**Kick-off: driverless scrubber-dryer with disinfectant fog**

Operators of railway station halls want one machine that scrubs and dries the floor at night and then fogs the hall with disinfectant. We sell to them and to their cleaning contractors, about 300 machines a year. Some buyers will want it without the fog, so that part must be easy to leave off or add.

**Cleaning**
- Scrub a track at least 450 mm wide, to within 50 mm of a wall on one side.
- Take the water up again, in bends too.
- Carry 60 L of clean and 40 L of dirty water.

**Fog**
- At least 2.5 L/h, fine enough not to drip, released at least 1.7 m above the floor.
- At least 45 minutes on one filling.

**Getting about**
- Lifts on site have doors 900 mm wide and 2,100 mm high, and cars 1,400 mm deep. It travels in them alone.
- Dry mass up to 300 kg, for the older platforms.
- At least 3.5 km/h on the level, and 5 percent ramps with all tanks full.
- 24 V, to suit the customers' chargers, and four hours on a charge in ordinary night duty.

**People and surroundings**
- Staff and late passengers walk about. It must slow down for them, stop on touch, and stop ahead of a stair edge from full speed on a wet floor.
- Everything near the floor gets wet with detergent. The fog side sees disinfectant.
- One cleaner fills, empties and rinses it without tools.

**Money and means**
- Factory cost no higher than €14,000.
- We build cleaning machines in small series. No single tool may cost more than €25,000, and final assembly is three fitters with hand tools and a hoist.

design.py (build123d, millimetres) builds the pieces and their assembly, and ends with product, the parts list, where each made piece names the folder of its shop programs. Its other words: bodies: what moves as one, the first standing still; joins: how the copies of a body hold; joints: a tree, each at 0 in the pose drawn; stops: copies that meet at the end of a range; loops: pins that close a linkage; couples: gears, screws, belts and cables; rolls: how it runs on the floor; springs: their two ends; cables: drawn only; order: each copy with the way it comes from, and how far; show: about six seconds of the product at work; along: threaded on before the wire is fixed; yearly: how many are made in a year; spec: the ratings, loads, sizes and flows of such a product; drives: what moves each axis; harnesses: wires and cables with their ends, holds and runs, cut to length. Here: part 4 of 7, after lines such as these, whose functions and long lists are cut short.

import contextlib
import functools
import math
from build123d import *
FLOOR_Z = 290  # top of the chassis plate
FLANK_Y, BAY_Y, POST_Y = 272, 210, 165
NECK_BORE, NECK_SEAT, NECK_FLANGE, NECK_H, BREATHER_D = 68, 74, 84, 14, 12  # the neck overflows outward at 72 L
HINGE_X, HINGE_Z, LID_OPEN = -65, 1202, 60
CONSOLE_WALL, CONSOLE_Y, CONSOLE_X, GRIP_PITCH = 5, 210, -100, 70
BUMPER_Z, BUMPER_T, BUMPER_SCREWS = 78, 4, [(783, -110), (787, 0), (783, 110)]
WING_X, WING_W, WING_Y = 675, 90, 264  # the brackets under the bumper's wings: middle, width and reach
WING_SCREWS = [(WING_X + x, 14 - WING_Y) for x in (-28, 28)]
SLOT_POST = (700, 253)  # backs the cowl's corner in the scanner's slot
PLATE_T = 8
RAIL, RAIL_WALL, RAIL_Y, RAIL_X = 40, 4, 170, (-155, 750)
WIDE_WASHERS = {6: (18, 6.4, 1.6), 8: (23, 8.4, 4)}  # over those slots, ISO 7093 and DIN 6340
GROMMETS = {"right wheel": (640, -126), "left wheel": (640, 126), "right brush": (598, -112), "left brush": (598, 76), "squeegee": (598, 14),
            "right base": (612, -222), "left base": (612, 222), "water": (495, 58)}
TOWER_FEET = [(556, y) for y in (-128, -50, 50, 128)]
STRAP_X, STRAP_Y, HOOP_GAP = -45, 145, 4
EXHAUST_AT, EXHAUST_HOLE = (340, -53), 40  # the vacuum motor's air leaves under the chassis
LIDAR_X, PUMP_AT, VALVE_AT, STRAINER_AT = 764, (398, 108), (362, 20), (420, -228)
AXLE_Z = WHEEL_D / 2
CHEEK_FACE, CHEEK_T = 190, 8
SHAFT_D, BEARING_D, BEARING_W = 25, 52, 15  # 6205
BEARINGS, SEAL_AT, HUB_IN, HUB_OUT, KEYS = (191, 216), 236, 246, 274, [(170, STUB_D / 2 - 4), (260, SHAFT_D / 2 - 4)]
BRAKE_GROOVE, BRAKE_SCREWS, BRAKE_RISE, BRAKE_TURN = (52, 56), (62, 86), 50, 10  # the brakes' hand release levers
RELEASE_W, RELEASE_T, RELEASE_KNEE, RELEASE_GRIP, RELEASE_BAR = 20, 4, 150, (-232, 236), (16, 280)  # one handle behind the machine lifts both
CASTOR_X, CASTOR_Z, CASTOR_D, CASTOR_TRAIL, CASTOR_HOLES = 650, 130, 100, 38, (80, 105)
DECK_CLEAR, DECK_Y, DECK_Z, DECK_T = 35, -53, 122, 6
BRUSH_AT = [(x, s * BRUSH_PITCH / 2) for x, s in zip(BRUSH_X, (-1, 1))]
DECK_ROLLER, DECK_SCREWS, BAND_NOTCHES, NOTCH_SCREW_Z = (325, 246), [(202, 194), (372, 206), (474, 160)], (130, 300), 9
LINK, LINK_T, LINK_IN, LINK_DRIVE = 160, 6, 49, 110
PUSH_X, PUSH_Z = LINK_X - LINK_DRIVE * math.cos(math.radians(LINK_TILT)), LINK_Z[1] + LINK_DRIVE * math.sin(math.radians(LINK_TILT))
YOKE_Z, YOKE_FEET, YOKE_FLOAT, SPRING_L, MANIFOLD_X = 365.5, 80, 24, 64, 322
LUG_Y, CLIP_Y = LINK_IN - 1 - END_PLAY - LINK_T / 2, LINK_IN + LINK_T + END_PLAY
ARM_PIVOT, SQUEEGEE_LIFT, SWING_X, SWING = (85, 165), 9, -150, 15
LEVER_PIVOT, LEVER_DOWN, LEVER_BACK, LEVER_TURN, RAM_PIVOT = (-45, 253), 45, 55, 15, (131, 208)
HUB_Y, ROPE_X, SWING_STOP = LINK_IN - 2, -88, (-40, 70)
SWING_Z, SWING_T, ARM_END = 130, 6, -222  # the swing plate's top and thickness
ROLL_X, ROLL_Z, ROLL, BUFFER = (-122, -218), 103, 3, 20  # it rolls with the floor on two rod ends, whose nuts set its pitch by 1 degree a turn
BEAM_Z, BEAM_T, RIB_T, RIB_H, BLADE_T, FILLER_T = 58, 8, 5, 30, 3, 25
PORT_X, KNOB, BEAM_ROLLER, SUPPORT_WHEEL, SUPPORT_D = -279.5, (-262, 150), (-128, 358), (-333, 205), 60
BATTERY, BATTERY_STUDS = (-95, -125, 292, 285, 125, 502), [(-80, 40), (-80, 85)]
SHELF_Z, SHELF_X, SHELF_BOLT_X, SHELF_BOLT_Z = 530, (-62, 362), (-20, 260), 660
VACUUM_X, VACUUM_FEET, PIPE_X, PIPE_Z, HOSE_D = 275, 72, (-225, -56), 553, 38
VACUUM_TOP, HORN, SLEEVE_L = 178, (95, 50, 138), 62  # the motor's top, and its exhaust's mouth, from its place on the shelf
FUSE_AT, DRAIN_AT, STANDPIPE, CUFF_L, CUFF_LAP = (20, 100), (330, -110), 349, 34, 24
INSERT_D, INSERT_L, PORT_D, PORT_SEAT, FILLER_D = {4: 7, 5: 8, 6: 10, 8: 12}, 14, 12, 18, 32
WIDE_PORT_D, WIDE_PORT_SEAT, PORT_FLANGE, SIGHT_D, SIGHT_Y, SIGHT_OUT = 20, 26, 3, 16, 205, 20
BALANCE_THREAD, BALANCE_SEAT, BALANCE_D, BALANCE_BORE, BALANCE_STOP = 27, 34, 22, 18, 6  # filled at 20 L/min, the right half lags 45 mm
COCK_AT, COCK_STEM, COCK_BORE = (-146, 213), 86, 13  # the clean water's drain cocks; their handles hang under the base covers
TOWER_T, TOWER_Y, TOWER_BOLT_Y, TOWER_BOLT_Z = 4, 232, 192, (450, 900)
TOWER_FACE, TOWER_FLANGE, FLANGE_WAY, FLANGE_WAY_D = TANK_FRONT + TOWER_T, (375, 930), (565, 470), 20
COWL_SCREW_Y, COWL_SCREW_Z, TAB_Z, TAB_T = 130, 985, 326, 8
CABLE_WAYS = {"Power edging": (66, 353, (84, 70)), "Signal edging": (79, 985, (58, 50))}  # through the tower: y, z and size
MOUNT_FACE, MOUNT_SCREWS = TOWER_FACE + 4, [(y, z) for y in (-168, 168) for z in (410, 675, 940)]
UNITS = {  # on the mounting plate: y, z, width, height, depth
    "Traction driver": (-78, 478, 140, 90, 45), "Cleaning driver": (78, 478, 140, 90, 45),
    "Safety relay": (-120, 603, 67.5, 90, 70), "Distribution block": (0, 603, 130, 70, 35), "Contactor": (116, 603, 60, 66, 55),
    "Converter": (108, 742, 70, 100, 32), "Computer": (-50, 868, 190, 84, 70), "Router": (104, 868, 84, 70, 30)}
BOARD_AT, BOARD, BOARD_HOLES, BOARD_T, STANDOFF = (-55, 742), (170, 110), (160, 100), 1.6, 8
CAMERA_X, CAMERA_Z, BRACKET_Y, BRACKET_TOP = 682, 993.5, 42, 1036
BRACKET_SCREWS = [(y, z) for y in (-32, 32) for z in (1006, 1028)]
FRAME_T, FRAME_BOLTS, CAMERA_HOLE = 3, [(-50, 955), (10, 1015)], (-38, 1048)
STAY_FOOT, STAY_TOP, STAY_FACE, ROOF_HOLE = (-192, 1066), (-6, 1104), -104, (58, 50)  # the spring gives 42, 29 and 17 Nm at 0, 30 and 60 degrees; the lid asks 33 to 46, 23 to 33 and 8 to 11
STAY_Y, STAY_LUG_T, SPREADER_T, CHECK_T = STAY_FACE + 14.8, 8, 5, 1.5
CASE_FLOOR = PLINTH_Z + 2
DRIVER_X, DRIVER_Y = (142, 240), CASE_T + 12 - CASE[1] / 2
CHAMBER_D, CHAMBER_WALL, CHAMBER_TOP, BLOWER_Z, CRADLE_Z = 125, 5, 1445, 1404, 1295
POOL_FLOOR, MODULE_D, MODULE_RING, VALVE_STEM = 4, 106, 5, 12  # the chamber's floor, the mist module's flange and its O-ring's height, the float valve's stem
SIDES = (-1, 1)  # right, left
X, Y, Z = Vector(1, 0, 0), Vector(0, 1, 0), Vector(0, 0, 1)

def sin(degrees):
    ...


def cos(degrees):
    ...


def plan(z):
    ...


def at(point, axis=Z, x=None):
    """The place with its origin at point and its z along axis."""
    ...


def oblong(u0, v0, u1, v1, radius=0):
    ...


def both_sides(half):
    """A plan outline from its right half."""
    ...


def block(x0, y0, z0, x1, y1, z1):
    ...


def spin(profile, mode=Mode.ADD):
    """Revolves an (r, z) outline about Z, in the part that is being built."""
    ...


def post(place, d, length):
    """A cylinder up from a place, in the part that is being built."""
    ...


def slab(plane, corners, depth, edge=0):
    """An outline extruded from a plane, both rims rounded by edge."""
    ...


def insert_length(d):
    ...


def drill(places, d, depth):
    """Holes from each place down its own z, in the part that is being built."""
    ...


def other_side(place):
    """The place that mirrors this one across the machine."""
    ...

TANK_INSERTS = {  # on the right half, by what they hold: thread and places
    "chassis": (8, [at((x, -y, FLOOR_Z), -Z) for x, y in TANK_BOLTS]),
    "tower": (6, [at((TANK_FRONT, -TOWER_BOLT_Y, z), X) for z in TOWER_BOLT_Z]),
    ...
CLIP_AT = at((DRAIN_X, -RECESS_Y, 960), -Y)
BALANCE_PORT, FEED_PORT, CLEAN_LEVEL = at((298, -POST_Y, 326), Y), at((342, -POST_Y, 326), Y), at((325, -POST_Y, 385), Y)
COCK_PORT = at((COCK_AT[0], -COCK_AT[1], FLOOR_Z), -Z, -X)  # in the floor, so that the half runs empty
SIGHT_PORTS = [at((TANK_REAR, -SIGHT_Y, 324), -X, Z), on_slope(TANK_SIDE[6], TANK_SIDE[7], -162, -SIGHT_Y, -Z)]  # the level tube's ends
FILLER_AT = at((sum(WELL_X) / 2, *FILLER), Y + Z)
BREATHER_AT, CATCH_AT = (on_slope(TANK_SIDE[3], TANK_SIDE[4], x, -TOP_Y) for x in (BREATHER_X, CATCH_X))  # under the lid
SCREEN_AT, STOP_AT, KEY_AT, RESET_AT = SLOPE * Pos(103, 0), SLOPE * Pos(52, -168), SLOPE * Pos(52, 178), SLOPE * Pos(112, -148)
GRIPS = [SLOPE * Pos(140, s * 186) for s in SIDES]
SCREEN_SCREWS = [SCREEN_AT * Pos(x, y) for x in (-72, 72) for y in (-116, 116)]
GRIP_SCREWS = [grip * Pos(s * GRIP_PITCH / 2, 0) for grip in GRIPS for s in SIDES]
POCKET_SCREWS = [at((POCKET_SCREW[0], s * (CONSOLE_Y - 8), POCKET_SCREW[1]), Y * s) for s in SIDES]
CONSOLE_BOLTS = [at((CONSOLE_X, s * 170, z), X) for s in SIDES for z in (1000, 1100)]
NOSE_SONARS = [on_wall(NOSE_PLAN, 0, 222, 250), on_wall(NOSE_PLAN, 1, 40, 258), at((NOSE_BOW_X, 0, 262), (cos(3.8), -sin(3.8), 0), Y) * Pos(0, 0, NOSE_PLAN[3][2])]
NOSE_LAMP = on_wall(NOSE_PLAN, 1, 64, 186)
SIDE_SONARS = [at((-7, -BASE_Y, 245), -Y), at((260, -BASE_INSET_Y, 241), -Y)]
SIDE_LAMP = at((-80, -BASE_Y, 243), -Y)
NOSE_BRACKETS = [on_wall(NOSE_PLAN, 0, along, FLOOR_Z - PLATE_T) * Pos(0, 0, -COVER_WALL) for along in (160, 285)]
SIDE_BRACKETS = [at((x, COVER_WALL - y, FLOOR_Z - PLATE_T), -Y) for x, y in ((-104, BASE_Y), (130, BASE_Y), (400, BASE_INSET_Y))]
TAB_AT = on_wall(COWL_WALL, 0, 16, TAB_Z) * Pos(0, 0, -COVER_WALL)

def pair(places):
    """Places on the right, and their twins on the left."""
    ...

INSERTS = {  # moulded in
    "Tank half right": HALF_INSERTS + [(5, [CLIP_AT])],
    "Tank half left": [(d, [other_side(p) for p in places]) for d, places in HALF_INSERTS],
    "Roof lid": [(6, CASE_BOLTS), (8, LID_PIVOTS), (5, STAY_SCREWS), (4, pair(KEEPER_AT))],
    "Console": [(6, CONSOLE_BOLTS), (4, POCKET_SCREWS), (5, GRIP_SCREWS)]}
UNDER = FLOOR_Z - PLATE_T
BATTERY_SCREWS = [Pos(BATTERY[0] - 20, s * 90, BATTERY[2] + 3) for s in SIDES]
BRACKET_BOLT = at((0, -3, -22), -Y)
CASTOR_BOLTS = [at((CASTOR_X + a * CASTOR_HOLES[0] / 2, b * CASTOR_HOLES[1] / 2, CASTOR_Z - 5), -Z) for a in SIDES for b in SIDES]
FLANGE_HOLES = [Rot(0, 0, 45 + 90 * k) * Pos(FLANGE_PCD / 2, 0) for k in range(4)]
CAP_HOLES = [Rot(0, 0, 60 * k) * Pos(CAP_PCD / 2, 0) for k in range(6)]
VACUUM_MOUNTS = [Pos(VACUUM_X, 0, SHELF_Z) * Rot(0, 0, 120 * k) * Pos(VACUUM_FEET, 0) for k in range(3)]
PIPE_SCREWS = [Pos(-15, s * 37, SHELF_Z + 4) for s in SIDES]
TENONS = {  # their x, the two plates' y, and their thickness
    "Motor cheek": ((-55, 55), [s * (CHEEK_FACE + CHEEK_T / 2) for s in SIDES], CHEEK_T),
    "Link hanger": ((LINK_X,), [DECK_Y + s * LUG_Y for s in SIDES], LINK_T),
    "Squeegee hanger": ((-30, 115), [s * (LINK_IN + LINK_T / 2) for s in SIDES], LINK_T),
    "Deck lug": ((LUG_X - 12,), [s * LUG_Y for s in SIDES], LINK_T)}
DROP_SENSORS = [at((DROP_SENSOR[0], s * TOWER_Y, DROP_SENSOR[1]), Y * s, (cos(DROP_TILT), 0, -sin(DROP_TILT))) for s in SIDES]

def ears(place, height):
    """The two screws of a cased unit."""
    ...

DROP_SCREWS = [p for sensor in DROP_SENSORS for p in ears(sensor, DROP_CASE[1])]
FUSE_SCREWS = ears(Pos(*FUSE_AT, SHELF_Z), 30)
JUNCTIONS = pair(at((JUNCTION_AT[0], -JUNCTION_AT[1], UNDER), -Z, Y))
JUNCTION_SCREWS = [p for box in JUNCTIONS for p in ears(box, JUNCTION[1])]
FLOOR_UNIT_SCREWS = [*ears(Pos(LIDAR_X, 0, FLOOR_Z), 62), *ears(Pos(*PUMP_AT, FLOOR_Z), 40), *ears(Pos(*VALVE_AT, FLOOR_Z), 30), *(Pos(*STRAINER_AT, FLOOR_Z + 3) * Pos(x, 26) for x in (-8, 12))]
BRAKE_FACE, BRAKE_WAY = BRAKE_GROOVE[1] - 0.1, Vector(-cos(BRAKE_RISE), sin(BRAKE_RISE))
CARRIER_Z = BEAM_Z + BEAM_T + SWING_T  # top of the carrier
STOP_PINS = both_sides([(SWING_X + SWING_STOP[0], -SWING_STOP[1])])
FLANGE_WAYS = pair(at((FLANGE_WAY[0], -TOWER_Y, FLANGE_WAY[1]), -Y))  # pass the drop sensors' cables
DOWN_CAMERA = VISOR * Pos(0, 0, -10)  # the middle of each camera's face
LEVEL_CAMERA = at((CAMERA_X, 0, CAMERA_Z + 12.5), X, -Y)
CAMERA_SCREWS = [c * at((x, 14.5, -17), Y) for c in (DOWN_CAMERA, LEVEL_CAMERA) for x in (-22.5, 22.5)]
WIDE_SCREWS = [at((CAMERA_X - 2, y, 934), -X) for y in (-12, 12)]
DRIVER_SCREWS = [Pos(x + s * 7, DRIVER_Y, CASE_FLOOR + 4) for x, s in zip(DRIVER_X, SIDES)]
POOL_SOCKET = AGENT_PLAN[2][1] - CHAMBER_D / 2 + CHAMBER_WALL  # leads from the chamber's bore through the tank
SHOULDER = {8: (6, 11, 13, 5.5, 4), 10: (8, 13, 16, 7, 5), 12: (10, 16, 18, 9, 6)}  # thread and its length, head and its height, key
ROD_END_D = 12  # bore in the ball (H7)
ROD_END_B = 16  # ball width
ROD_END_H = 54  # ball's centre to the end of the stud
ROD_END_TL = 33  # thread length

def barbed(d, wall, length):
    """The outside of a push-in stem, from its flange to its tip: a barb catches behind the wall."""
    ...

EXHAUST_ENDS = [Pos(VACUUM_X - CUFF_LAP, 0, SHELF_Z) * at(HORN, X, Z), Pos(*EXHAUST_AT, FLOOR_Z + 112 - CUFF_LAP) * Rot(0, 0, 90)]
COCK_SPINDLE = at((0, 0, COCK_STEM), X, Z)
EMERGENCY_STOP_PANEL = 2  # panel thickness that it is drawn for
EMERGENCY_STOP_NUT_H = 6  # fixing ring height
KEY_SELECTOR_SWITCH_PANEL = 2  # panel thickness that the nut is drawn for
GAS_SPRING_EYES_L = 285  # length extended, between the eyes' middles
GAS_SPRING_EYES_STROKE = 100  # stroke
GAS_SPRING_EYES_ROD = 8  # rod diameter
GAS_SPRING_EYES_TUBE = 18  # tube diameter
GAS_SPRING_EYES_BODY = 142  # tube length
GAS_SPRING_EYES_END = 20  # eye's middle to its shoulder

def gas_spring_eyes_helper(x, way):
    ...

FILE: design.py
def make_gas_spring_eyes_tube():
    with BuildPart() as tube:
        with Locations(Location((GAS_SPRING_EYES_END, 0, 0), (0, 90, 0))):
            Cylinder(GAS_SPRING_EYES_TUBE / 2, GAS_SPRING_EYES_BODY, align=(Align.CENTER, Align.CENTER, Align.MIN))
        fillet(tube.faces().sort_by(Axis.X)[0].edges(), 0.2 * GAS_SPRING_EYES_TUBE)
        fillet(tube.faces().sort_by(Axis.X)[-1].edges(), 0.1 * GAS_SPRING_EYES_TUBE)
        with Locations(Location((GAS_SPRING_EYES_END + GAS_SPRING_EYES_BODY - 0.6 * GAS_SPRING_EYES_TUBE, 0, 0), (0, 90, 0))):
            Torus(GAS_SPRING_EYES_TUBE / 2 + 0.6, 1.2, mode=Mode.SUBTRACT)  # the groove rolled in to hold the rod's guide
        with Locations(Location((GAS_SPRING_EYES_END + GAS_SPRING_EYES_BODY, 0, 0), (0, 90, 0))):
            Cylinder(GAS_SPRING_EYES_ROD / 2 + 0.1, GAS_SPRING_EYES_BODY - 6, align=(Align.CENTER, Align.CENTER, Align.MAX), mode=Mode.SUBTRACT)
        add(gas_spring_eyes_helper(0, 1))
    return tube.part


def make_gas_spring_eyes_rod():
    with BuildPart() as rod:
        with Locations(Location((GAS_SPRING_EYES_L - GAS_SPRING_EYES_END, 0, 0), (0, 90, 0))):
            Cylinder(GAS_SPRING_EYES_ROD / 2, GAS_SPRING_EYES_L - 2 * GAS_SPRING_EYES_END - 8 - GAS_SPRING_EYES_STROKE, align=(Align.CENTER, Align.CENTER, Align.MAX))  # its inner end stops short of the tube's end when pushed in
        add(gas_spring_eyes_helper(GAS_SPRING_EYES_L, -1))
    return rod.part


def make_mist_module():
    with BuildPart() as module:
        r = MODULE_D / 2
        spin([(0, 0), (r - 0.6, 0), (r, 0.6), (r, MODULE_RING - 2), (r - 2, MODULE_RING - 2), (r - 2, MODULE_RING + 2), (r, MODULE_RING + 2), (r, 10), (45, 10), (45, 26, 2), (0, 26)])  # groove for a 102 x 3 O-ring
        drill([Pos(28 * cos(60 * k), 28 * sin(60 * k), 26) for k in range(6)], 20, 3)
    return module.part


def make_float_valve():  # pushed straight into its grommet from inside the chamber
    with BuildPart() as valve:
        r = VALVE_STEM / 2 + 0.3
        spin([(3, 14), (r - 1, 14), (r + 0.6, 10.4), (r, 9.7), (r, 0), (9, 0), (9, -18), (0, -18), (0, -12), (3, -12)])
        drill([at((0, -9, -8), -Y)], 4, 9)  # outlet
        post(at((0, 0, -16), Y), 4, 14)
        post(at((0, 12, -18), Y), 30, 26)
    return valve.part


def make_disinfectant_cock():  # with its lever, drawn shut
    with BuildPart() as cock:
        spin([(0, -11), (PORT_D / 2, -11), (PORT_D / 2, 0), (9, 0), (9, 4), (7, 4), (7, 40), (10, 40), (10, 62), (5, 62), (5, 84), (0, 84)])
        post(at((0, -9, 51), -Y), 8, 6)
        add(block(-26, -18, 47, 5, -14, 55))
        drill([at((0, 0, -11), -Z)], 6, 51)
        drill([Pos(0, 0, 84)], 6, 22)
    return cock.part


def make_mist_blower():
    with BuildPart() as blower:
        spin([(0, 16), (10, 16), (10, 2), (13, 2), (13, 0), *barbed(20, CHAMBER_WALL + 0.9, 9), (0, -9)])
        post(at((10, -12, 34), Y), 56, 24)
        drill([at((10, 12, 34), Y)], 32, 18)
        drill([at((0, 0, -10), -Z)], 16, 36)
    return blower.part


def make_mist_driver():
    with BuildPart() as driver:
        add(block(DRIVER_X[0], DRIVER_Y - 12, CASE_FLOOR, DRIVER_X[1], DRIVER_Y + 12, 1262))
        add(slab(plan(CASE_FLOOR), oblong(DRIVER_X[0] - 13, DRIVER_Y - 8, DRIVER_X[1] + 13, DRIVER_Y + 8, 4), 4))
        drill(DRIVER_SCREWS, 4.5, 4)
    return driver.part


# ======== The list of pieces

GREY, SLATE, STEEL_BLUE, RED = "#8496a5", "#46566e", "#66788e", "#c8202c"
S235, STAINLESS, SHEET_ALU, BAR_ALU, POM = "mild steel S235", "stainless steel 304", "aluminium 5052-H32", "aluminium 6061-T6", "acetal (POM)"
PITCH = {3: 0.5, 4: 0.7, 5: 0.8, 6: 1, 8: 1.25, 10: 1.5, 12: 1.75, 20: 1.5, 22: 1.5, 27: 2}
MADE = [  # material, finish, pieces
    ("HDPE", GREY + " plastic", ["Tank half right", "Tank half left", "Roof lid", "Console", "Recovery tank"]),
    ("ABS", GREY + " plastic", ["Cheek right", "Cheek left"]),
    ("ABS", SLATE + " plastic", ["Cowl", "Cowl tab", "Base front cover", "Base side cover right", "Base side cover left"]),
    ("ABS", "#0c0d10 plastic", ["Sensor panel", "Sensor hood", "Hand plate", "Hand grip", "Status panel", "Case lid", "Lid tab"]),
    ("PP", GREY + " plastic", ["Hose clip"]),
    ("acrylic", "#101216 plastic", ["Side window", "Pod window", "Camera window"]),
    ("acrylic", "#7fa2ff plastic", ["Light guide"]),
    (S235, "black paint", ["Chassis plate", "Chassis rail", "Motor cheek", "Castor bridge", "Link hanger", "Squeegee hanger", "Bumper hanger", "Bumper bracket", "Battery tray", "Bumper carrier", "Battery strap", "Battery stop", "Cowl post", "Slot post",
                           "Deck plate", "Deck rim", "Deck lug", "Deck link", "Lift yoke", "Skirt band", "Skirt band left", "Squeegee arm", "Swing boss", "Swing plate", "Squeegee carrier", "Stop pin", "Lever plate", "Lever hub",
                           "Tower", "Camera bracket", "Camera gusset"]),
    (S235, RED + " paint", ["Release arm", "Release grip"]),
    (S235, GREY + " paint", ["Battery door", "Service panel", "Console frame", "Hinge knuckle", "Stay lug"]),
    (STAINLESS, "stainless steel", ["Vacuum shelf", "Suction pipe", "Pipe foot", "Rear strap", "Front strap", "Stay bracket", "Stay ear", "Badge plate", "Load spring", "Stop sleeve", "Axle sleeve"]),
    ("stainless steel 420", "stainless steel", ["Pivot pin", "Lever pin"]),
    (STAINLESS, STEEL_BLUE + " paint", ["Case wall", "Case strip", "Case floor", "Tank cradle"]),
    ("alloy steel 42CrMo4", "blackened steel", ["Wheel shaft"]),
    (BAR_ALU, "aluminium", ["Bearing housing", "Bearing spacer", "Inner spacer", "Brush hub", "Hose port"]),
    ("cast iron", "dark grey paint", ["Wheel"]),
    (S235, "zinc steel", ["Mounting plate", "Cover bracket", "Cowl bracket", "Check strap"]),
    (SHEET_ALU, "aluminium", ["Squeegee beam", "Rear rib", "Front rib", "Wheel lug"]),
    ("aluminium 3003-H14", "#e4e8ec paint", ["Wheel cap"]),
    ("TPU", "#b4b8bc plastic", ["Tyre"]),
    (POM, "#d8dadc plastic", ["Guard roller", "Support wheel", "Pin spacer"]),
    ("rubber NR", RED + " rubber", ["Skirt right", "Skirt left", "Rear blade", "Front blade"]),
    ("foam", "black rubber", ["Battery pad", "Channel filler"]),
    ("HDPE", "white plastic", ["Standpipe", "Drain spigot", "Inlet tube"]),
    ("PP", "yellow plastic", ["Debris basket"]),
    ("PP", "white plastic", ["Disinfectant tank", "Mist chamber", "Chamber floor", "Mast socket"]),
    ("PVC", STEEL_BLUE + " plastic", ["Mast", "Mast hub", "Mist branch"]),
    ("FR4", "green plastic", ["Controller board", "Light board"])]
PIECES = {name: {"folder": name.lower().replace(" ", "_"), "material": material, "finish": finish} for material, finish, names in MADE for name in names}


def xyz(point):
    return [round(v, 3) + 0 for v in (point.position if isinstance(point, Location) else Vector(point))]


def thread(d, place, length, male=False):
    """A thread from a place down its own z."""
    return {"male": male, "d": d, "pitch": PITCH[d], "from": xyz(place), "to": xyz(place * Pos(0, 0, -length))}


def buy(name, sold_as, material=None, finish=None, grams=None, **more):
    PIECES[name] = {"bought": sold_as, **({"material": material, "finish": finish, "grams": grams} if material else {}), **more}


ZINC, BLACK, METAL, RUBBER, BRASS = ("steel", "zinc steel"), ("ABS", "black plastic"), ("aluminium", "aluminium"), ("rubber EPDM", "black rubber"), ("brass", "brass")
GEARMOTOR = "traction gear motor 24 V 300 W brushless with planetary gearbox, 106 rpm, 20 Nm, hollow output 24, spring brake with a latching hand release and its switch, differential encoder 1024, IP65 with potted leads"
BRUSH_DRIVE = "brush gear motor 24 V 300 W brushless, 200 rpm, 12 Nm, shaft 16 with key, IP65 with potted leads"
ACTUATOR = "linear actuator 24 V 750 N, stroke 50, self-locking, with potentiometer and limit switches, IP65 with potted lead"
BRUSH = "scrubber disc brush 265, PP bristles, water trough, three pegs and a steel keeper ring"
CASTOR = "twin-wheel swivel castor 100, plate 104 x 130, 250 kg"
STOP_BUTTON = "emergency stop button 22 mm, 40 mm head, twist release, 2 NC"
KEY_SWITCH = "panel key switch 22 mm, 2 positions, maintained, 1 NO"
ISOLATOR = "battery isolator switch 150 A 48 V with key, for a 22 mm hole"
RESET_SWITCH = "industrial push button 22 mm, momentary, flush, 1 NO"
GAS_SPRING = "friction gas spring with eyes 8/18, stroke 100, length 285, 300 N, stays put within 100 N"
SHUT_OFF = "float shut-off with return head, mesh-covered cage and 50 mm ball of 30 g, pushes on a 48 mm standpipe"
ROD_END = "rod end M12, male, right-hand, bore 12, 19 kN"
DRAIN_COCK = "ball drain cock M20 x 1.5 with seal, bore 13, long neck, lever handle"
CLAMPS = {38: "32-50", 44: "40-60", 56: "50-70"}  # the hose's outside, and the clamp's range

buy("Traction gearbox", GEARMOTOR, "steel", "dark grey paint", 2100, threads=[thread(8, Pos(0, 0, CHEEK_FACE) * p, 15) for p in FLANGE_HOLES])
buy("Traction output", GEARMOTOR, *ZINC, 200)
buy("Traction motor", GEARMOTOR, "steel", "black paint", 2100)
buy("Traction brake", GEARMOTOR, *ZINC, 650)
buy("Brake lever", GEARMOTOR, *ZINC, 65, threads=[thread(4, Pos(r, 0, BRAKE_FACE), 3.8) for r in BRAKE_SCREWS])
buy("Traction encoder", GEARMOTOR, *BLACK, 60)
buy("Bearing inner ring", "BEARING 6205")
buy("Bearing outer ring", "BEARING 6205")
buy("Bore circlip", "bore circlip DIN 472 52 x 2, groove 55 x 2.15", "spring steel", "blackened steel", 8, flexible=True)
buy("Shaft circlip", "shaft circlip DIN 471 25 x 1.2, groove 23.9", "spring steel", "blackened steel", 2, flexible=True)
buy("Shaft seal", "rotary shaft seal 30 x 52 x 7, type AS, nbr", "rubber NBR", "black rubber", 18)
buy("Key", "parallel key DIN6885 A 8 x 7 x 22, steel C45", "steel", "steel", 9)
buy("Wheel washer", "large or penny washer M8, 30 x 1.5, zinc steel", *ZINC, 8)
buy("Hub washer", "large or penny washer M6, 20 x 1.5, zinc steel", *ZINC, 3)
buy("Washer M8", "ISO7089 M8")
for size, kind, grams in zip(WIDE_WASHERS, ("large washer ISO 7093", "heavy washer DIN 6340"), (3, 11)):
    buy(f"Wide washer M{size}", f"{kind} M{size}, {WIDE_WASHERS[size][0]} x {WIDE_WASHERS[size][2]}, stainless", STAINLESS, "stainless steel", grams)
buy("Nut M10", "ISO4032 M10 stainless")
buy("Nut M8", "ISO4032 M8 stainless")
buy("Thin nut M8", "ISO4035 M8 stainless")
buy("Lock nut M10", "ISO7040 M10")
buy("Lock nut M8", "ISO7040 M8")
buy("Lock nut M12", "ISO7040 M12")
buy("Thin nut M12", "ISO4035 M12 stainless")
buy("Rod end body", ROD_END, *ZINC, 59, threads=[thread(ROD_END_D, Pos(0, 0, ROD_END_TL - ROD_END_H), ROD_END_TL, True)])
buy("Rod end ball", ROD_END, "bearing steel", "chrome", 26)
buy("Clinch nut", "CLINCH M5")
buy("Clinch stud", "STUD M4x12")
for length in (12, 16):
    buy(f"Thumb screw M5x{length}", f"knurled thumb screw M5 x {length}, low, head 20 x 4", "stainless steel 303", "stainless steel", 11, threads=[thread(5, Pos(), length, True)])
for size, span in CLAMPS.items():
    buy(f"Hose clamp {size}", f"worm-drive hose clip DIN 3017, {span} x 9, stainless", STAINLESS, "stainless steel", 20)
buy("Lock nut M4", "ISO10511 M4")
buy("Lock nut M5", "ISO7040 M5")
buy("Panel nut", "panel nut M22 x 1.5, 27 across flats", "PA6", "black plastic", 2, threads=[thread(22, Pos(0, 0, 5), 5)])
buy("E-clip", "DIN6799 8")
buy("Pivot bush", "flanged plain bush 10 x 12 x 7, flange 18, plastic", "filled pa6 with solid lubricant", "dark grey plastic", 0.6)
buy("Swing bush", "flanged plain bush 12 x 14 x 12, flange 20, plastic", "filled pa6 with solid lubricant", "dark grey plastic", 1)
for size, grams in zip(INSERT_D, (3, 3.5, 6, 8.5)):
    buy(f"Insert M{size}", f"closed-end brass mould-in insert M{size} for rotational moulding, knurled, with anchor groove, {INSERT_D[size]} outside", *BRASS, grams, threads=[thread(size, Pos(), insert_length(size) - 1.5)])
buy("Port insert", "spin-weld tank fitting M12, flange 28, for an 18 hole", "HDPE", "white plastic", 3, threads=[thread(PORT_D, Pos(0, 0, PORT_FLANGE), 12)])
buy("Wide port", "spin-weld tank fitting M20 x 1.5, flange 36, for a 26 hole", "HDPE", "white plastic", 4, threads=[thread(WIDE_PORT_D, Pos(0, 0, PORT_FLANGE), 12)])
buy("Balance port", "spin-weld tank fitting M27 x 2, flange 44, for a 34 hole", "HDPE", "white plastic", 6, threads=[thread(BALANCE_THREAD, Pos(0, 0, PORT_FLANGE), 12)])
buy("Port socket", "weld-in threaded socket M12, 18 x 8", "PP", "white plastic", 1, threads=[thread(PORT_D, Pos(0, 0, 8), 8)])
buy("Lid magnet", "neodymium pot magnet 13 x 4.5 with M4 stud, 50 N", *ZINC, 5, threads=[thread(4, Pos(), 8, True)])
buy("Lid keeper", "magnet counter plate 18 x 1.8 with M4 stud", *ZINC, 4, threads=[thread(4, Pos(), 8, True)])
buy("Standoff", "brass board pillar M3, 8 high, with a 6 mm stud", *BRASS, 2, threads=[thread(3, Pos(), 6, True), thread(3, Pos(0, 0, STANDOFF), 6)])
buy("Magnet", "MAGNET 12x4")
buy("Grommet", "rubber grommet for a 28 hole in 8 mm, bore 22", *RUBBER, 3)
buy("Frame grommet", "rubber grommet for a 25 hole in 3 mm, bore 19", *RUBBER, 2)
buy("Tower grommet", "rubber grommet for a 20 hole in 4 mm, bore 14", *RUBBER, 2)
buy("Lead grommet", "rubber grommet for a 10 hole in 5 mm, bore 6", *RUBBER, 1)
buy("Valve grommet", "rubber sealing grommet for an 18 hole in 5 mm, bore 12", *RUBBER, 2)
buy("Power edging", "rubber edge protector for 4 mm sheet, 0.28 m", *RUBBER, 8)
buy("Signal edging", "rubber edge protector for 4 mm sheet, 0.19 m", *RUBBER, 5)
buy("Lid gasket", "push-in edge seal with a 19 mm hollow sponge bulb, 0.86 m", "foam", "black rubber", 110)
buy("Tie mount", "self-adhesive cable tie mount 19 x 19", "PA6", "black plastic", 1)
buy("Saddle mount", "cable tie saddle 24 x 14 with a 4.5 fixing hole", "PA6", "black plastic", 1)
buy("Push mount", "push-in cable tie mount for a 6 mm hole", "PA6", "black plastic", 1)
buy("O-ring", "ORING 75x3")
buy("Basket O-ring", "ORING 43x3")
buy("Chamber O-ring", "ORING 110x3")
buy("Stop cap", "rubber buffer sleeve 12 x 20 x 20", *RUBBER, 5)
buy("Rubber buffer", "rubber buffer mount 20 x 20 M6, a 10 mm stud and a tapped hole", "rubber NR", "black rubber", 18, threads=[thread(6, Pos(), 10, True), thread(6, Pos(0, 0, 20), 6)])
buy("Rope thimble", "round thimble for 3 mm wire rope, bore 10", "stainless steel 316", "stainless steel", 20)
buy("Rope stop", "swaged end stop for 3 mm wire rope", "stainless steel 316", "stainless steel", 4)
buy("Star knob", "star knob 40 with stud M8 x 16", "PA6", "black plastic", 28, threads=[thread(8, Pos(), 16, True)])
buy("Filler neck", "spin-weld filler neck, bore 68, flange 84, for a 74 hole", "HDPE", "white plastic", 18)
buy("Filler sieve", "lift-out filler strainer for a 68 neck, 0.5 mm mesh", "PP", "white plastic", 10)
buy("Filler cap", "snap-on tank cap for a 74 neck", "LDPE", "blue plastic", 20)
buy("Breather", "snap-in tank breather 12 for a 6 mm wall", "LDPE", "black plastic", 2)
buy("Drain cock", DRAIN_COCK, "PP", "black plastic", 35, threads=[thread(WIDE_PORT_D, Pos(), 11, True)])
buy("Cock handle", DRAIN_COCK, "PP", "blue plastic", 7)
buy("Disinfectant cap", "vented snap-in tank cap 32 for a 4 mm wall", "LDPE", "red plastic", 8)
buy("Disinfectant cock", "ball cock M12 with seal, bore 6, long neck, lever, spigot for a 10 mm hose", "PP", "red plastic", 15, threads=[thread(PORT_D, Pos(), 11, True)])
buy("Pool socket", "weld-in threaded socket M12, 18 x 22.5", "PP", "white plastic", 3, threads=[thread(PORT_D, Pos(0, 0, POOL_SOCKET), 12)])
buy("Castor plate", CASTOR, *ZINC, 800)
buy("Castor fork", CASTOR, *ZINC, 600)
buy("Castor wheels", CASTOR, "polyurethane on aluminium", "#2c3036 plastic", 700)
buy("Brush motor", BRUSH_DRIVE, "steel", "black paint", 4300)
buy("Brush shaft", BRUSH_DRIVE, "steel", "steel", 100, threads=[thread(6, at((0, 0, 94.5), -Z), 16)])
buy("Disc brush", BRUSH, "PP", "black plastic", 1000)
buy("Brush keeper", BRUSH, *ZINC, 70)
buy("Actuator housing", ACTUATOR, "aluminium", "dark grey paint", 800)
buy("Actuator rod", ACTUATOR, "steel", "chrome", 150)
buy("Spray manifold", "water manifold with two 3 mm nozzles, 170 apart, 8 mm push-in inlet", "PP", "black plastic", 35)
buy("Battery", "LiFePO4 battery 24 V 120 Ah with 150 A BMS, protection and thermistor, M8 studs, CAN, fused 30 A charge port", "steel", "dark grey paint", 30000)
buy("Main fuse", "bolt-down fuse 125 A 32 V in its holder", *BLACK, 90)
buy("Isolator", ISOLATOR, "PA6", "black plastic", 110, threads=[thread(22, Pos(0, 0, 14), 16, True)])
buy("Isolator key", ISOLATOR, "PA6", "red plastic", 10)
buy("Charge socket", "charging socket 24 V 30 A with cap, for a 22 mm hole", *BLACK, 50, threads=[thread(22, Pos(), 14, True)])
buy("Emergency stop body", STOP_BUTTON, "PA6", "yellow plastic", 14, threads=[thread(22, Pos(0, 0, -0.5), 12.5, True)])
buy("Emergency stop head", STOP_BUTTON, "PA6", "red plastic", 14)
buy("Emergency stop nut", STOP_BUTTON, "PA6", "grey plastic", 4, threads=[thread(22, Pos(0, 0, -EMERGENCY_STOP_PANEL), EMERGENCY_STOP_NUT_H)])
buy("Emergency stop contacts", STOP_BUTTON, "PA6", "grey plastic", 28)
buy("Key switch head", KEY_SWITCH, "PA6", "black plastic", 12, threads=[thread(22, Pos(0, 0, -KEY_SELECTOR_SWITCH_PANEL), 14, True)])
buy("Key switch lock", KEY_SWITCH, "zinc alloy", "chrome", 24)
buy("Key switch nut", KEY_SWITCH, "PA6", "grey plastic", 2.5, threads=[thread(22, Pos(0, 0, -KEY_SELECTOR_SWITCH_PANEL), 5)])
buy("Key switch contacts", KEY_SWITCH, "PA6", "grey plastic", 20)
buy("Reset button body", RESET_SWITCH, "PA6", "black plastic", 12, threads=[thread(22, Pos(0, 0, -2), 12, True)])
buy("Reset button head", RESET_SWITCH, "PA6", "blue plastic", 2.5)
buy("Reset button nut", RESET_SWITCH, "PA6", "grey plastic", 3, threads=[thread(22, Pos(0, 0, -KEY_SELECTOR_SWITCH_PANEL), 5)])
buy("Reset button contacts", RESET_SWITCH, "PA6", "grey plastic", 19)
buy("Touch screen", "touch panel 10.1 inch, 12 V 8 W, RS-485, front IP65", "glass", "#101216 plastic", 750)
buy("Vacuum motor", "two-stage tangential bypass vacuum motor 24 V 400 W", *ZINC, 2400, threads=[thread(6, Pos(-VACUUM_X, 0, 26 - SHELF_Z) * p, 6) for p in VACUUM_MOUNTS])
buy("Muffler", "exhaust silencer with a 38 spigot, foam lined, snaps into a 40 hole", "PP", "black plastic", 90)
buy("Exhaust hose", "flexible exhaust hose 38, 0.4 m", *RUBBER, 200, flexible=True)
buy("Vacuum sleeve", "rubber coupling sleeve for 48 mm pipe, 62 long", *RUBBER, 55)
buy("Float screen", SHUT_OFF, "PP", "white plastic", 60)
buy("Float ball", SHUT_OFF, "PP", "white plastic", 30)
buy("Suction elbow", "hose elbow 38, 90 degrees", *RUBBER, 60)
buy("Hose cuff", "push-on vacuum hose cuff 38", *RUBBER, 25)
buy("Drain hose", "scrubber drain hose 38 for a 32 spigot, with pinch section and cuffs", *RUBBER, 330, flexible=True)
buy("Drain plug", "drain hose plug 32", "PP", "black plastic", 40)
buy("Water pump", "diaphragm pump 24 V 30 W, 3 L/min, 8 mm push-in ports", *BLACK, 600)
buy("Water valve", "solenoid valve 24 V 5 W, normally closed, 8 mm push-in ports", *BLACK, 120)
buy("Strainer", "bowl strainer with ball valve on a foot, 8 mm push-in ports", "PP", "dark grey plastic", 110)
buy("Tank fitting", "push-in fitting 8 mm, M12, with seal", "PP", "black plastic", 6, threads=[thread(12, Pos(), 11, True)])
buy("Balance fitting", "push-in fitting 22 mm, M27 x 2, with seal", "PP", "black plastic", 24, threads=[thread(BALANCE_THREAD, Pos(), 11, True)])
buy("Balance hose", "PU hose 22 x 18, 0.31 m", "TPU", "clear", 47, flexible=True)
buy("Level elbow", "swivelling push-in elbow 16 mm, M20 x 1.5, with seal", "PP", "black plastic", 22, threads=[thread(WIDE_PORT_D, Pos(), 11, True)])
buy("Level tube", "clear PU hose 16 x 13, 0.41 m", "TPU", "clear", 34, flexible=True)
buy("Level sensor", "optical level switch M12, 5 V 15 mA, with lead", "PC", "black plastic", 10, threads=[thread(12, Pos(), 14, True)])
buy("Level gauge", "hydrostatic level sensor M12, 0 to 1 m of water, 5 V, output 0.3 to 3 V, with lead", "PC", "black plastic", 14, threads=[thread(12, Pos(), 14, True)])
buy("Level probe", "level switch M12 on a 115 mm stem, 24 V, with lead", "PP", "white plastic", 25, threads=[thread(12, Pos(), 14, True)])
buy("Lidar", "2D safety lidar 270 degrees, measures 25 m, two protective fields to 4 m with paired safety outputs, 70 ms, 24 V 4 W, Ethernet", *BLACK, 250)
buy("Depth camera", "stereo depth camera 90 x 25 x 25, USB-C, 5 V 2 W", *METAL, 75, threads=[thread(3, at((x, 12.5, -17), Y), 6) for x in (-22.5, 22.5)])
buy("Wide camera", "wide-angle camera, USB, 5 V 1 W", *BLACK, 60, threads=[thread(3, p * Pos(0, 0, -2), 6) for p in WIDE_SCREWS])
buy("Side camera", "structured-light depth camera 164 x 30 x 40, USB, 5 V 2.5 W", *BLACK, 300)
buy("Top camera", "upward fisheye camera 36, USB, 5 V 1 W", *BLACK, 40)
buy("Ultrasonic sensor", "twin-head ultrasonic range sensor IP67, 12 V 20 mA, RS-485, M8 socket", *BLACK, 30)
buy("Drop sensor", "laser time-of-flight floor sensor IP65, 24 V 40 mA, 2 m, 10 ms, two pulsed safety outputs, M8 socket", *BLACK, 30)
buy("Marker lamp", "LED marker lamp 24 V 1 W, IP67, push-in stem 16, M8 socket", "PC", "white plastic", 12)
buy("Junction box", "potted sensor junction box IP67: M12 8-pole trunk socket, seven M8 sockets, a resettable fuse and bus isolator for each", *BLACK, 120)
buy("Bumper strip", "pressure-sensitive safety edge 30 with a bonded foot for 4 mm plate, 8k2 end resistor", *RUBBER, 480)
buy("Traction driver", "two-channel brushless servo driver 24 V 2 x 20 A, 40 A peak, CAN, with brake outputs, release-switch inputs, safe torque off, safely limited speed and precharge", *METAL, 700)
buy("Cleaning driver", "three-channel motor driver 24 V 3 x 20 A, 40 A peak, CAN, with safe torque off and precharge", *METAL, 700)
buy("Safety relay", "configurable safety relay 24 V 4 W: five two-channel inputs and an 8k2 edge, monitored reset, contactor feedback, three pairs of outputs", "PA6", "yellow plastic", 330)
buy("Distribution block", "fused distribution block 32 V 150 A, fuses 3 to 60 A, a switched bus and a minus bar", *BLACK, 300)
buy("Contactor", "DC contactor 150 A with mirror contact, coil 24 V 4 W with suppressor", *BLACK, 400)
buy("Converter", "DC-DC converter 24 V to 12 V 75 W with current limit and remote on", *METAL, 350)
buy("Computer", "fanless navigation computer 12 V 45 W, 6 USB, 2 Ethernet, 2 CAN, IMU", "aluminium", "dark grey paint", 1500)
buy("Router", "4G and Wi-Fi router 12 V 5 W", *BLACK, 200)
buy("Gas spring tube", GAS_SPRING, S235, "black paint", 108)
buy("Gas spring rod", GAS_SPRING, "steel C35", "chrome", 76)
buy("Stay spacer", "nylon spacer 8.2 x 14 x 8", "PA6", "white plastic", 1)
buy("Mist module", "six-disc ultrasonic mist maker 1.7 MHz, 24 V 150 W, 3 L/h, with dry-run cut-out", "stainless steel 316", "stainless steel", 700)
buy("Module ring", "ORING 102x3")
buy("Float valve", "miniature float valve with a barbed push-in stem 12", "PP", "white plastic", 15)
buy("Mist blower", "radial blower 24 V 4 W, outlet 20", *BLACK, 45)
buy("Mist driver", "atomizer controller 24 V 10 A, CAN, potted", *BLACK, 220)
buy("Status lens", "press-in light pipe, head 8, for a 4.4 hole", "PC", "#9db4ff plastic", 0.2)


# ======== Where each copy sits, what it moves with, what joins it and how it goes in

PLACES, BODIES, JOINS, ORDER = {}, {"chassis": []}, [], []
BENCH = [("chassis", ORDER)]  # the sub-assemblies that are being built, each with its body and its steps
HERE = Location()


def put(names, moves):
    """A step of the order; the moves lead from the place outward."""
    way = {"path": [xyz(m) for m in moves]} if len(moves) > 1 else {"from": xyz(moves[0].normalized()), "travel": round(moves[0].length)} if moves else {}
    BENCH[-1][1].append({"put": names, **way})


def copies(piece, places=HERE, body=None):
    """New copies of a piece, by name."""
    places = places if isinstance(places, list) else [places]
    before = len(PLACES.setdefault(piece, []))
    PLACES[piece] += places
    names = [f"{piece}-{before + k + 1}" for k in range(len(places))]
    BODIES.setdefault(body or BENCH[-1][0], []).extend(names)
    return names


def join(names, how, others):
    JOINS.extend([a, b, how] for a in names for b in others)


def fit(piece, places=HERE, *moves, body=None, **joins):
    """Puts copies in. A move is a vector, or a length along the copy's own z; joins are given as kind=copies."""
    names, steps = copies(piece, places, body), {}
    for name, place in zip(names, PLACES[piece][-len(names):]):
        way = tuple(tuple(xyz(m if isinstance(m, Vector) else Plane(place).z_dir * m)) for m in moves)
        steps.setdefault(way, []).append(name)
    for way, alike in steps.items():
        put(alike, [Vector(m) for m in way])
    for how, others in joins.items():
        join(names, how, others)
    return names


@contextlib.contextmanager
def aside(name, *moves, body=None):
    """What is fitted inside this is built on a bench, and then goes in as one."""
    BENCH.append((body or BENCH[-1][0], []))
    yield
    steps = BENCH.pop()[1]
    ORDER.append({"group": name, "steps": steps})
    put(["@" + name], moves)


def threaded(piece):
    """A hose that is bent into its place."""
    hose = copies(piece)
    BENCH[-1][1].append({"put": hose, "in_place": "threaded"})
    return hose


def lifted(places, by):
    return [p * Pos(0, 0, by) for p in places]


def screw(d, length, places, over=0, head="cap", body=None, way=()):
    """Screws whose heads bear over the places; way leads on from there to the outside."""
    piece = f"{head.capitalize()} screw M{d}x{length}, nylon locking patch"
    buy(piece, f"{'ISO4762' if head == 'cap' else 'ISO7380'} M{d}x{length} A2-70")
    PIECES[piece]["finish"] = "stainless steel"
    return fit(piece, lifted(places, over), length + 2, *way, body=body)


def tank_screws(d, places, wall):
    """Screws on wide washers, through slots into a tank's inserts."""
    fit(f"Wide washer M{d}", lifted(places, wall), 10)
    screw(d, {6: 16, 8: 25}[d], places, wall + WIDE_WASHERS[d][2])


def shoulder_screw(d, length, places, body=None, further=0):
    piece, (size, reach) = f"Shoulder screw {d}x{length}, nylon locking patch", SHOULDER[d][:2]
    buy(piece, f"shoulder screw {d} x {length}, M{size}, ISO 7379, A2-70", STAINLESS, "stainless steel", round(d * d * (length + 24) / 160), threads=[thread(size, Pos(), reach, True)])
    return fit(piece, places, length + reach + 2 + further, body=body)


def nuts(piece, places, under, body=None):
    """Nuts on the far side of what the screws at the places pass."""
    return fit(piece, [p * at((0, 0, -under), -Z) for p in places], 16, body=body)


def moulding(piece):
    """A rotational moulding as it leaves its mould, with its inserts anchored in it."""
    skin = copies(piece)
    put(skin + [name for d, places in INSERTS[piece] for name in copies(f"Insert M{d}", places)], [])
    return skin


def tank_fittings(hand, tank, turned):
    """What both tank halves have."""
    fit("Balance port", turned(BALANCE_PORT), 20, weld=tank)
    fit("Wide port", turned(COCK_PORT), 20, weld=tank)
    fit("Lid magnet", turned(CATCH_AT), 12)
    fit("Breather", turned(BREATHER_AT), 15, snap=tank)
    fit("Balance fitting", turned(BALANCE_PORT) * Pos(0, 0, PORT_FLANGE), 25)
    put(copies("Drain cock", COCKS[hand]) + copies("Cock handle", COCKS[hand] * COCK_SPINDLE, hand + " drain cock"), [-Z * 15])


def clamps(size, ends, hose):
    """Worm-drive clamps, slipped over a hose's ends; each end's z points into the hose."""
    return fit(f"Hose clamp {size}", lifted(ends, 10), -18, clamp=hose)


def pin(place, body, piece="Pivot pin", clip=CLIP_Y, further=0):
    """A pin across the machine, with its two clips."""
    name = fit(piece, place * at((0, 0, 0), Y), 2 * clip + 6 + further, body=body)
    fit("E-clip", [place * at((0, s * (clip + 0.05), 0), Y * s, Z) for s in SIDES], Plane(place).z_dir * -16, body=body, snap=name)


def bushes(place, y, into):
    """A pivot bush on each side, its flange at y."""
    for s in SIDES:
        fit("Pivot bush", place * at((0, s * y, 0), Y * s), 10, press=into)


def spot(xz, y=0):
    return Pos(xz[0], y, xz[1])


# ---- Chassis weldment
plate = fit("Chassis plate")
rails = fit("Chassis rail", [Pos(0, s * RAIL_Y, UNDER - RAIL / 2) for s in SIDES], -Z * 30, weld=plate)
for y, rail in zip(TENONS["Motor cheek"][1], rails):
    fit("Motor cheek", Pos(0, y), -Z * 60, weld=plate + [rail])
fit("Castor bridge", HERE, -Z * 60, weld=rails)
for piece in ("Link hanger", "Squeegee hanger"):
    fit(piece, [Pos(0, y) for y in TENONS[piece][1]], -Z * 60, weld=plate)
fit("Bumper hanger", HERE, -Z * 60, weld=plate + rails)
for turn, rail in zip((180, 0), rails):
    fit("Bumper bracket", Pos(WING_X, 0) * Rot(0, 0, turn), -Z * 60, weld=plate + [rail])
fit("Battery tray", HERE, Z * 30, weld=plate)
fit("Cowl post", lifted(pair(TAB_AT), -TAB_T), Z * 30, weld=plate)
fit("Slot post", [Pos(*p) for p in both_sides([SLOT_POST])], Z * 30, weld=plate)
fit("Grommet", [Pos(x, y, FLOOR_Z) for x, y in GROMMETS.values()], 12, snap=plate)
fit("Junction box", JUNCTIONS, 20)
screw(4, 8, JUNCTION_SCREWS)
BARE_CHASSIS = len(ORDER)  # its tie mounts go on here

# ---- Squeegee lift
RAISED = spot(ARM_PIVOT) * Rot(0, SQUEEGEE_LIFT, 0) * spot(ARM_PIVOT).inverse()
LEVER = spot(LEVER_PIVOT) * Rot(0, LEVER_TURN, 0)
ROPE_PIN, RAM_PIN = LEVER * Pos(-LEVER_BACK, 0, 0), LEVER * Pos(0, 0, -LEVER_DOWN)
RAM_WAY = (RAM_PIN.position - spot(RAM_PIVOT).position).normalized()
with aside("squeegee lift", -Z * 200, body="lift lever"):
    hub = fit("Lever hub", LEVER * at((0, -HUB_Y, 0), Y))
    for s in SIDES:
        fit("Lever plate", LEVER * Pos(0, s * 12.5, 0), Y * s * 45, weld=hub)
    bushes(LEVER, HUB_Y, hub)
    fit("Rope thimble", ROPE_PIN * at((0, 0, 0), Y), -X * 30)
    pin(ROPE_PIN, "lift lever", "Lever pin", 14.8)
    put(copies("Actuator housing", at(spot(RAM_PIVOT).position, RAM_WAY, -Z), "squeegee actuator") + copies("Actuator rod", at(RAM_PIN.position, RAM_WAY, -Z), "squeegee rod"), [RAM_WAY * -40])
    pin(RAM_PIN, "lift lever", "Lever pin", 14.8)
fit("Pin spacer", [spot(RAM_PIVOT) * at((0, s * 10.25, 0), Y * s) for s in SIDES], X * 40)
pin(spot(LEVER_PIVOT), "chassis", further=150)
pin(spot(RAM_PIVOT), "chassis")

# ---- Traction
AXLES = {"right": at((0, 0, AXLE_Z), -Y), "left": at((0, 0, AXLE_Z), Y)}
for hand, axle in AXLES.items():
    wheel, out = hand + " wheel", Plane(axle).z_dir
    on = lambda z, x=0: axle * Pos(x, 0, z)
    lever = copies("Brake lever", at(axle.position, out, (BRAKE_WAY.X, 0, BRAKE_WAY.Y)), "brake release")
    put([n for part in ("gearbox", "motor", "brake", "encoder") for n in copies("Traction " + part, axle)] + copies("Traction output", axle, wheel) + lever, [-Z * 150])
    with aside(hand + " bearing unit", out * 60):
        housing = fit("Bearing housing", axle)
        with aside(hand + " spindle", out * 100):  # the bearings are pressed on by their inner rings, and then into the housing by their outer rings
            shaft = fit("Wheel shaft", axle, body=wheel)
            for z in BEARINGS[::-1]:
                outer, inner = copies("Bearing outer ring", on(z)), copies("Bearing inner ring", on(z), wheel)
                put(outer + inner, [out * -80])
                join(inner, "press", shaft)
                join(outer, "press", housing)
                if z == BEARINGS[1]:
                    fit("Inner spacer", on(BEARINGS[0] + BEARING_W), -70, body=wheel)
                    fit("Bearing spacer", on(BEARINGS[0] + BEARING_W), -70)
            fit("Shaft circlip", on(BEARINGS[0] - 1.3), -45, body=wheel, snap=shaft)
        fit("Bore circlip", on(BEARINGS[1] + BEARING_W), 50, snap=housing)
        fit("Shaft seal", on(SEAL_AT), 45, press=housing)
        fit("Key", [on(*key) for key in KEYS], X * 10, body=wheel, press=shaft)
    screw(8, 30, [on(CHEEK_FACE + CHEEK_T + 10) * p for p in FLANGE_HOLES])
    with aside(wheel, out * 70, body=wheel):
        fit("Tyre", axle, 70, overmould=fit("Wheel", axle))
    fit("Wheel washer", on(HUB_OUT), 10, body=wheel)
    screw(8, 16, [on(HUB_OUT)], 1.5, body=wheel)
    fit("Wheel cap", on(HUB_OUT + 20) * Rot(180, 0, 0), out * 25, body=wheel)
    screw(4, 8, [on(HUB_OUT) * p for p in CAP_HOLES], 1.5, "button", wheel)
with aside("release handle", -X * 150, body="brake release"):
    grip = fit("Release grip", at(spot(RELEASE_GRIP).position, Y))
    for s in SIDES:
        fit("Release arm", Pos(0, s * (BRAKE_FACE + RELEASE_T / 2)), Y * s * 90, weld=grip)
screw(4, 8, [lever * Pos(r, 0, BRAKE_FACE) for lever in PLACES["Brake lever"] for r in BRAKE_SCREWS], RELEASE_T, body="brake release")
CASTOR_AXLE = at((CASTOR_X - CASTOR_TRAIL, 0, CASTOR_D / 2), Y)
put(copies("Castor plate", Pos(CASTOR_X, 0, CASTOR_Z)) + copies("Castor fork", Pos(CASTOR_X, 0, CASTOR_Z), "castor fork") + copies("Castor wheels", CASTOR_AXLE, "castor wheels"), [-Z * 120])
screw(10, 25, CASTOR_BOLTS)
for bolt in CASTOR_BOLTS:
    fit("Lock nut M10", Pos(bolt.position + Z * 11), 20, X * (bolt.position.X - CASTOR_X), -Z * 50)

# ---- Squeegee arm
SWING_AXIS, ROLL_AXIS = RAISED * Pos(SWING_X, 0, SWING_Z), RAISED * Pos(sum(ROLL_X) / 2, 0, ROLL_Z)
with aside("squeegee arm", -X * 360, body="squeegee arm"):
    arm = fit("Squeegee arm", RAISED)
    boss = fit("Swing boss", SWING_AXIS * Pos(0, 0, 1), 20, weld=arm)
    fit("Swing bush", [SWING_AXIS * at((0, 0, 1), -Z), SWING_AXIS * Pos(0, 0, 28.8)], 15, press=boss)
    bushes(spot(ARM_PIVOT), HUB_Y, arm)
    with aside("swing plate", Plane(RAISED).z_dir * -30, body="swing plate"):
        heads = [RAISED * Pos(x, y, SWING_Z) for x, y in STOP_PINS]
        for place, stop in zip(heads, fit("Stop pin", heads, 40, weld=fit("Swing plate", RAISED))):
            fit("Stop cap", place, 25, press=[stop])
    shoulder_screw(12, 30, SWING_AXIS, "swing plate")
    nuts("Nut M10", [SWING_AXIS], SWING_T, "swing plate")
    with aside("squeegee carrier", Plane(RAISED).z_dir * -50, body="squeegee"):
        fit("Squeegee carrier", RAISED)
        ROLL_BUFFERS = fit("Rubber buffer", [RAISED * Pos(x, y, CARRIER_Z) for x, y in STOP_PINS], 15)
        for x, where in zip(ROLL_X, ("front", "rear")):
            eye, seat = RAISED * Pos(x, 0, ROLL_Z) * Rot(0, 0, 90), RAISED * Pos(x, 0, CARRIER_Z)
            with aside(where + " rod end", Plane(RAISED).z_dir * 30):
                put(copies("Rod end body", eye) + copies("Rod end ball", eye, "swing plate"), [])
                fit("Thin nut M12", seat, -35)
            fit("Thin nut M12", seat * at((0, 0, -SWING_T), -Z), 25)
    bolts = [RAISED * at((x - s * (ROD_END_B / 2 + SWING_T), 0, ROLL_Z), X * -s) for x, s in zip(ROLL_X, SIDES)]
    screw(12, 40, bolts, body="swing plate")
    fit("Lock nut M12", [p * at((0, 0, -SWING_T - ROD_END_B), -Z) for p in bolts], 20, Y * 40, Plane(RAISED).x_dir * 120, body="swing plate")
pin(spot(ARM_PIVOT), "chassis")
ROPE_END = RAISED * at((ROPE_X, 0, SWING_Z + 1), -Z)
fit("Rope stop", ROPE_END, 8, body="squeegee arm")  # swaged on the rope; it leaves the arm when the rope is slack

# ---- The deck's actuator on its sprung yoke
YOKE_SCREWS = [Pos(PUSH_X, DECK_Y + s * YOKE_FEET, FLOOR_Z) for s in SIDES]
with aside("deck actuator", Z * 130, body="yoke"):
    fit("Lift yoke", Pos(PUSH_X, DECK_Y, 0))
    put(copies("Actuator housing", at((PUSH_X, DECK_Y, YOKE_Z), -Z), "deck actuator") + copies("Actuator rod", at((PUSH_X, DECK_Y, PUSH_Z), -Z), "deck rod"), [-X * 60])
    fit("Pin spacer", [at((PUSH_X, DECK_Y + s * 10.25, YOKE_Z), Y * s) for s in SIDES], X * 40)
    pin(Pos(PUSH_X, DECK_Y, YOKE_Z), "yoke")
fit("Stop sleeve", lifted(YOKE_SCREWS, LINK_T), 20, body="yoke")
fit("Load spring", lifted(YOKE_SCREWS, LINK_T), 45)
YOKE_POSTS = shoulder_screw(10, LINK_T + SPRING_L, YOKE_SCREWS)
nuts("Thin nut M8", YOKE_SCREWS, PLATE_T)

# ---- Battery, water and tanks
fit("Battery", HERE, Z * 50)
fit("Battery stop", HERE, Z * 50)
screw(6, 12, BATTERY_SCREWS)
with aside("battery strap", Z * 240):
    fit("Battery pad", Pos(STRAP_X, 0, BATTERY[5] + HOOP_GAP), -20, glue=fit("Battery strap"))
screw(5, 10, [Pos(STRAP_X, s * STRAP_Y, FLOOR_Z) for s in SIDES], 2)
for piece, (x, y) in (("Lidar", (LIDAR_X, 0)), ("Water pump", PUMP_AT), ("Water valve", VALVE_AT), ("Strainer", STRAINER_AT)):
    fit(piece, Pos(x, y, FLOOR_Z), 30)
screw(4, 8, FLOOR_UNIT_SCREWS)
fit("Muffler", Pos(*EXHAUST_AT, FLOOR_Z), 20, snap=plate)
COCKS = {hand: at((COCK_AT[0], s * COCK_AT[1], FLOOR_Z - PORT_FLANGE), -Z, -X) for s, hand in zip(SIDES, AXLES)}
with aside("right tank", -Y * 200):
    right_tank = moulding("Tank half right")
    fit("Port insert", [FEED_PORT, CLEAN_LEVEL], 20, weld=right_tank)
    fit("Wide port", SIGHT_PORTS, 20, weld=right_tank)
    tank_fittings("right", right_tank, lambda p: p)
    for piece, port in (("Tank fitting", FEED_PORT), ("Level gauge", CLEAN_LEVEL)):
        fit(piece, port * Pos(0, 0, PORT_FLANGE), 25)
    elbows = fit("Level elbow", lifted(SIGHT_PORTS, PORT_FLANGE), 15)
    join(threaded("Level tube"), "press", elbows)
    clip = fit("Hose clip", CLIP_AT, 70)
    screw(5, 12, [CLIP_AT], 4, "button")

with aside("vacuum shelf", Y * 450):
    fit("Vacuum shelf")
    with aside("suction pipe", Z * 50):
        fit("Pipe foot", HERE, X * 20, weld=fit("Suction pipe"))
    screw(5, 16, PIPE_SCREWS, head="button")
    nuts("Lock nut M5", PIPE_SCREWS, 7)
    with aside("vacuum motor", Z * 50):
        motor = fit("Vacuum motor", Pos(VACUUM_X, 0, SHELF_Z))
        fit("Rubber buffer", [p * at((0, 0, 20), -Z) for p in VACUUM_MOUNTS], 15)
        with aside("vacuum sleeve", Z * 30):
            SLEEVE_AT = Pos(VACUUM_X, 0, SHELF_Z + VACUUM_TOP + 3)
            sleeve = fit("Vacuum sleeve", SLEEVE_AT, press=motor)
            clamps(56, [SLEEVE_AT], sleeve)
    screw(6, 8, [p * at((0, 0, -3), -Z) for p in VACUUM_MOUNTS])
    fit("Main fuse", Pos(*FUSE_AT, SHELF_Z), 20)
    screw(4, 12, FUSE_SCREWS, head="button")
    nuts("Lock nut M4", FUSE_SCREWS, 6)
tank_screws(6, TANK_INSERTS["shelf"][1], 3)
bands = fit("Hose clamp 44", lifted(EXHAUST_ENDS, 10), 25)
hose = threaded("Exhaust hose")
join(hose, "press", motor + ["Muffler-1"])
join(bands, "clamp", hose)
with aside("left tank", Y * 200):
    left_tank = moulding("Tank half left")
    neck = fit("Filler neck", FILLER_AT, 20, weld=left_tank)
    fit("Filler sieve", FILLER_AT * Pos(0, 0, NECK_H), 70)
    fit("Filler cap", FILLER_AT * Pos(0, 0, NECK_H), 15, snap=neck)
    tank_fittings("left", left_tank, other_side)
    fit("Balance hose", other_side(BALANCE_PORT) * Pos(0, 0, PORT_FLANGE + BALANCE_STOP), 25, press=["Balance fitting-1", "Balance fitting-2"])
tank_screws(6, [other_side(p) for p in TANK_INSERTS["shelf"][1]], 3)
for place in pair(TANK_INSERTS["chassis"][1]):  # tightened once the tower has set the halves' front faces
    tank_screws(8, [place], PLATE_T)

# ---- Console
STAY_WAY = (spot(STAY_TOP).position - spot(STAY_FOOT).position).normalized()
FOOT_PIN, TOP_PIN = (at(spot(eye, STAY_FACE).position, Y) for eye in (STAY_FOOT, STAY_TOP))
with aside("console", Z * 300):
    moulding("Console")
    fit("Touch screen", SCREEN_AT, 20)
    screw(4, 20, SCREEN_SCREWS, 8, "button")
    fit("Lock nut M4", [p * at((0, 0, -CONSOLE_WALL), -Z) for p in SCREEN_SCREWS], 25, X * 220)
    for piece, fixed, moving, place in (("Reset button", " body", " head", RESET_AT), ("Emergency stop", " body", " head", STOP_AT), ("Key switch", " head", " lock", KEY_AT)):
        put(copies(piece + fixed, place) + copies(piece + moving, place, piece.lower()), [Plane(place).z_dir * 50])
        fit(piece + " nut", place * Pos(0, 0, EMERGENCY_STOP_PANEL - CONSOLE_WALL), -42, Y * -0.5 * place.position.Y, X * 130)
        fit(piece + " contacts", place, -12, Y * -0.5 * place.position.Y, X * 150)
    join(["Key switch contacts-1"], "snap", ["Key switch head-1"])  # the carrier's own latch clamps the barrel
    fit("Hand grip", GRIPS, 20)
    screw(5, 10, GRIP_SCREWS, 3)
    for s in SIDES:
        fit("Hand plate", Pos(0, s * (CONSOLE_Y - 7), 0), Y * s * 20)
    screw(4, 8, POCKET_SCREWS, 2, "button")
    with aside("console frame", X * 120):
        frame = fit("Console frame")
        fit("Hinge knuckle", [at((HINGE_X, s * BAY_Y, HINGE_Z), Y * s) for s in SIDES], 20, weld=frame)
        fit("Stay lug", HERE, X * 120, weld=frame)
        fit("Frame grommet", pair(at(spot(CAMERA_HOLE, FRAME_T - BAY_Y).position, Y)), 10, snap=frame)
        fit("Check strap", at(spot(STAY_TOP, STAY_FACE + 0.1).position, Y, -STAY_WAY), 30, body="check strap")
        fit("Stay spacer", FOOT_PIN * Pos(0, 0, CHECK_T + 0.2), 30)
        put(copies("Gas spring tube", at(spot(STAY_TOP, STAY_Y).position, Y, -STAY_WAY), "stay tube")
            + copies("Gas spring rod", at(spot(STAY_FOOT, STAY_Y).position + STAY_WAY * GAS_SPRING_EYES_L, Y, -STAY_WAY), "stay rod"), [Y * 30])
        STAY_PIN = shoulder_screw(8, 20, FOOT_PIN)
    screw(6, 12, CONSOLE_BOLTS, FRAME_T)
tank_screws(6, pair(TANK_INSERTS["frame"][1]), FRAME_T)

# ---- Tower with the electrics
UNIT_AT = {name: at((MOUNT_FACE, y, z), X) for name, (y, z, *_) in UNITS.items()}
CONTROLLER = at((MOUNT_FACE + STANDOFF, *BOARD_AT), X)
BOARD_SCREWS = [CONTROLLER * Pos(a * BOARD_HOLES[0] / 2, b * BOARD_HOLES[1] / 2) for a in (-1, 0, 1) for b in SIDES]
with aside("tower", X * 60, Z * 100):
    tower = fit("Tower")
    for piece, (y, z, _) in CABLE_WAYS.items():
        fit(piece, [at((TOWER_FACE, s * y, z), X) for s in SIDES], 12, snap=tower)
    fit("Tower grommet", FLANGE_WAYS, 12, snap=tower)
    fit("Drop sensor", DROP_SENSORS, 20)
    screw(4, 8, DROP_SCREWS)
screw(6, 12, [Pos(x, y, FLOOR_Z) for x, y in TOWER_FEET], TOWER_T)
tank_screws(6, pair(TANK_INSERTS["tower"][1]), TOWER_T)
with aside("electrics", X * 150):
    fit("Mounting plate")
    for name, place in UNIT_AT.items():
        fit(name, place, 80)
    screw(4, 8, [p for name, place in UNIT_AT.items() for p in ears(place, UNITS[name][3])])
    fit("Standoff", lifted(BOARD_SCREWS, -STANDOFF), 10)
    fit("Controller board", CONTROLLER, 80)
    screw(3, 6, BOARD_SCREWS, BOARD_T)
screw(4, 8, [at((MOUNT_FACE, y, z), X) for y, z in MOUNT_SCREWS])
with aside("cameras", X * 100):
    bracket = fit("Camera bracket")
    for s in SIDES:
        fit("Camera gusset", Pos(0, s * (BRACKET_Y + 1)), Y * s * 10, weld=bracket)
    for place in (LEVEL_CAMERA, DOWN_CAMERA):
        fit("Depth camera", place, 40)
    fit("Wide camera", HERE, X * 70)
    screw(3, 6, CAMERA_SCREWS + WIDE_SCREWS)
screw(4, 8, [at((TOWER_FACE, y, z), X) for y, z in BRACKET_SCREWS], 2)

# ---- Base covers and bumper
with aside("base front cover", X * 330):
    cover = fit("Base front cover")
    fit("Cover bracket", pair(NOSE_BRACKETS), -20, glue=cover)
    fit("Ultrasonic sensor", pair(NOSE_SONARS), -12, snap=cover)
    fit("Marker lamp", pair(NOSE_LAMP), 20, snap=cover)
for s, hand, turned in ((-1, "right", lambda p: p), (1, "left", other_side)):
    with aside(hand + " base cover", Y * s * 100):
        cover = fit("Base side cover " + hand)
        fit("Cover bracket", [turned(p) for p in SIDE_BRACKETS], -20, glue=cover)
        fit("Ultrasonic sensor", [turned(p) for p in SIDE_SONARS], -12, snap=cover)
        fit("Marker lamp", turned(SIDE_LAMP), 20, snap=cover)
screw(5, 10, [p * BRACKET_BOLT for p in pair(NOSE_BRACKETS)], way=(-Z * 90, -X * 80, -Z * 120))
screw(5, 10, [p * BRACKET_BOLT for p in pair(SIDE_BRACKETS)])
with aside("bumper", -Z * 40):
    carrier = fit("Bumper carrier")
    fit("Bumper strip", HERE, X * 230, glue=carrier)
screw(6, 12, [at((x, y, BUMPER_Z), -Z) for x, y in BUMPER_SCREWS + both_sides(WING_SCREWS)])

# ---- Brush deck
DECK = Pos(0, DECK_Y, 0)
BRUSHES = dict(zip(("right brush", "left brush"), (DECK * Pos(*p) for p in BRUSH_AT)))
ROLLERS = {f"{hand} {where} roller": frame * Pos(x, s * y, z) for s, hand in zip(SIDES, AXLES)
           for where, frame, (x, y), z in (("deck", DECK, DECK_ROLLER, DECK_Z), ("squeegee", RAISED, BEAM_ROLLER, BEAM_Z + BEAM_T))}
LINKS = {}
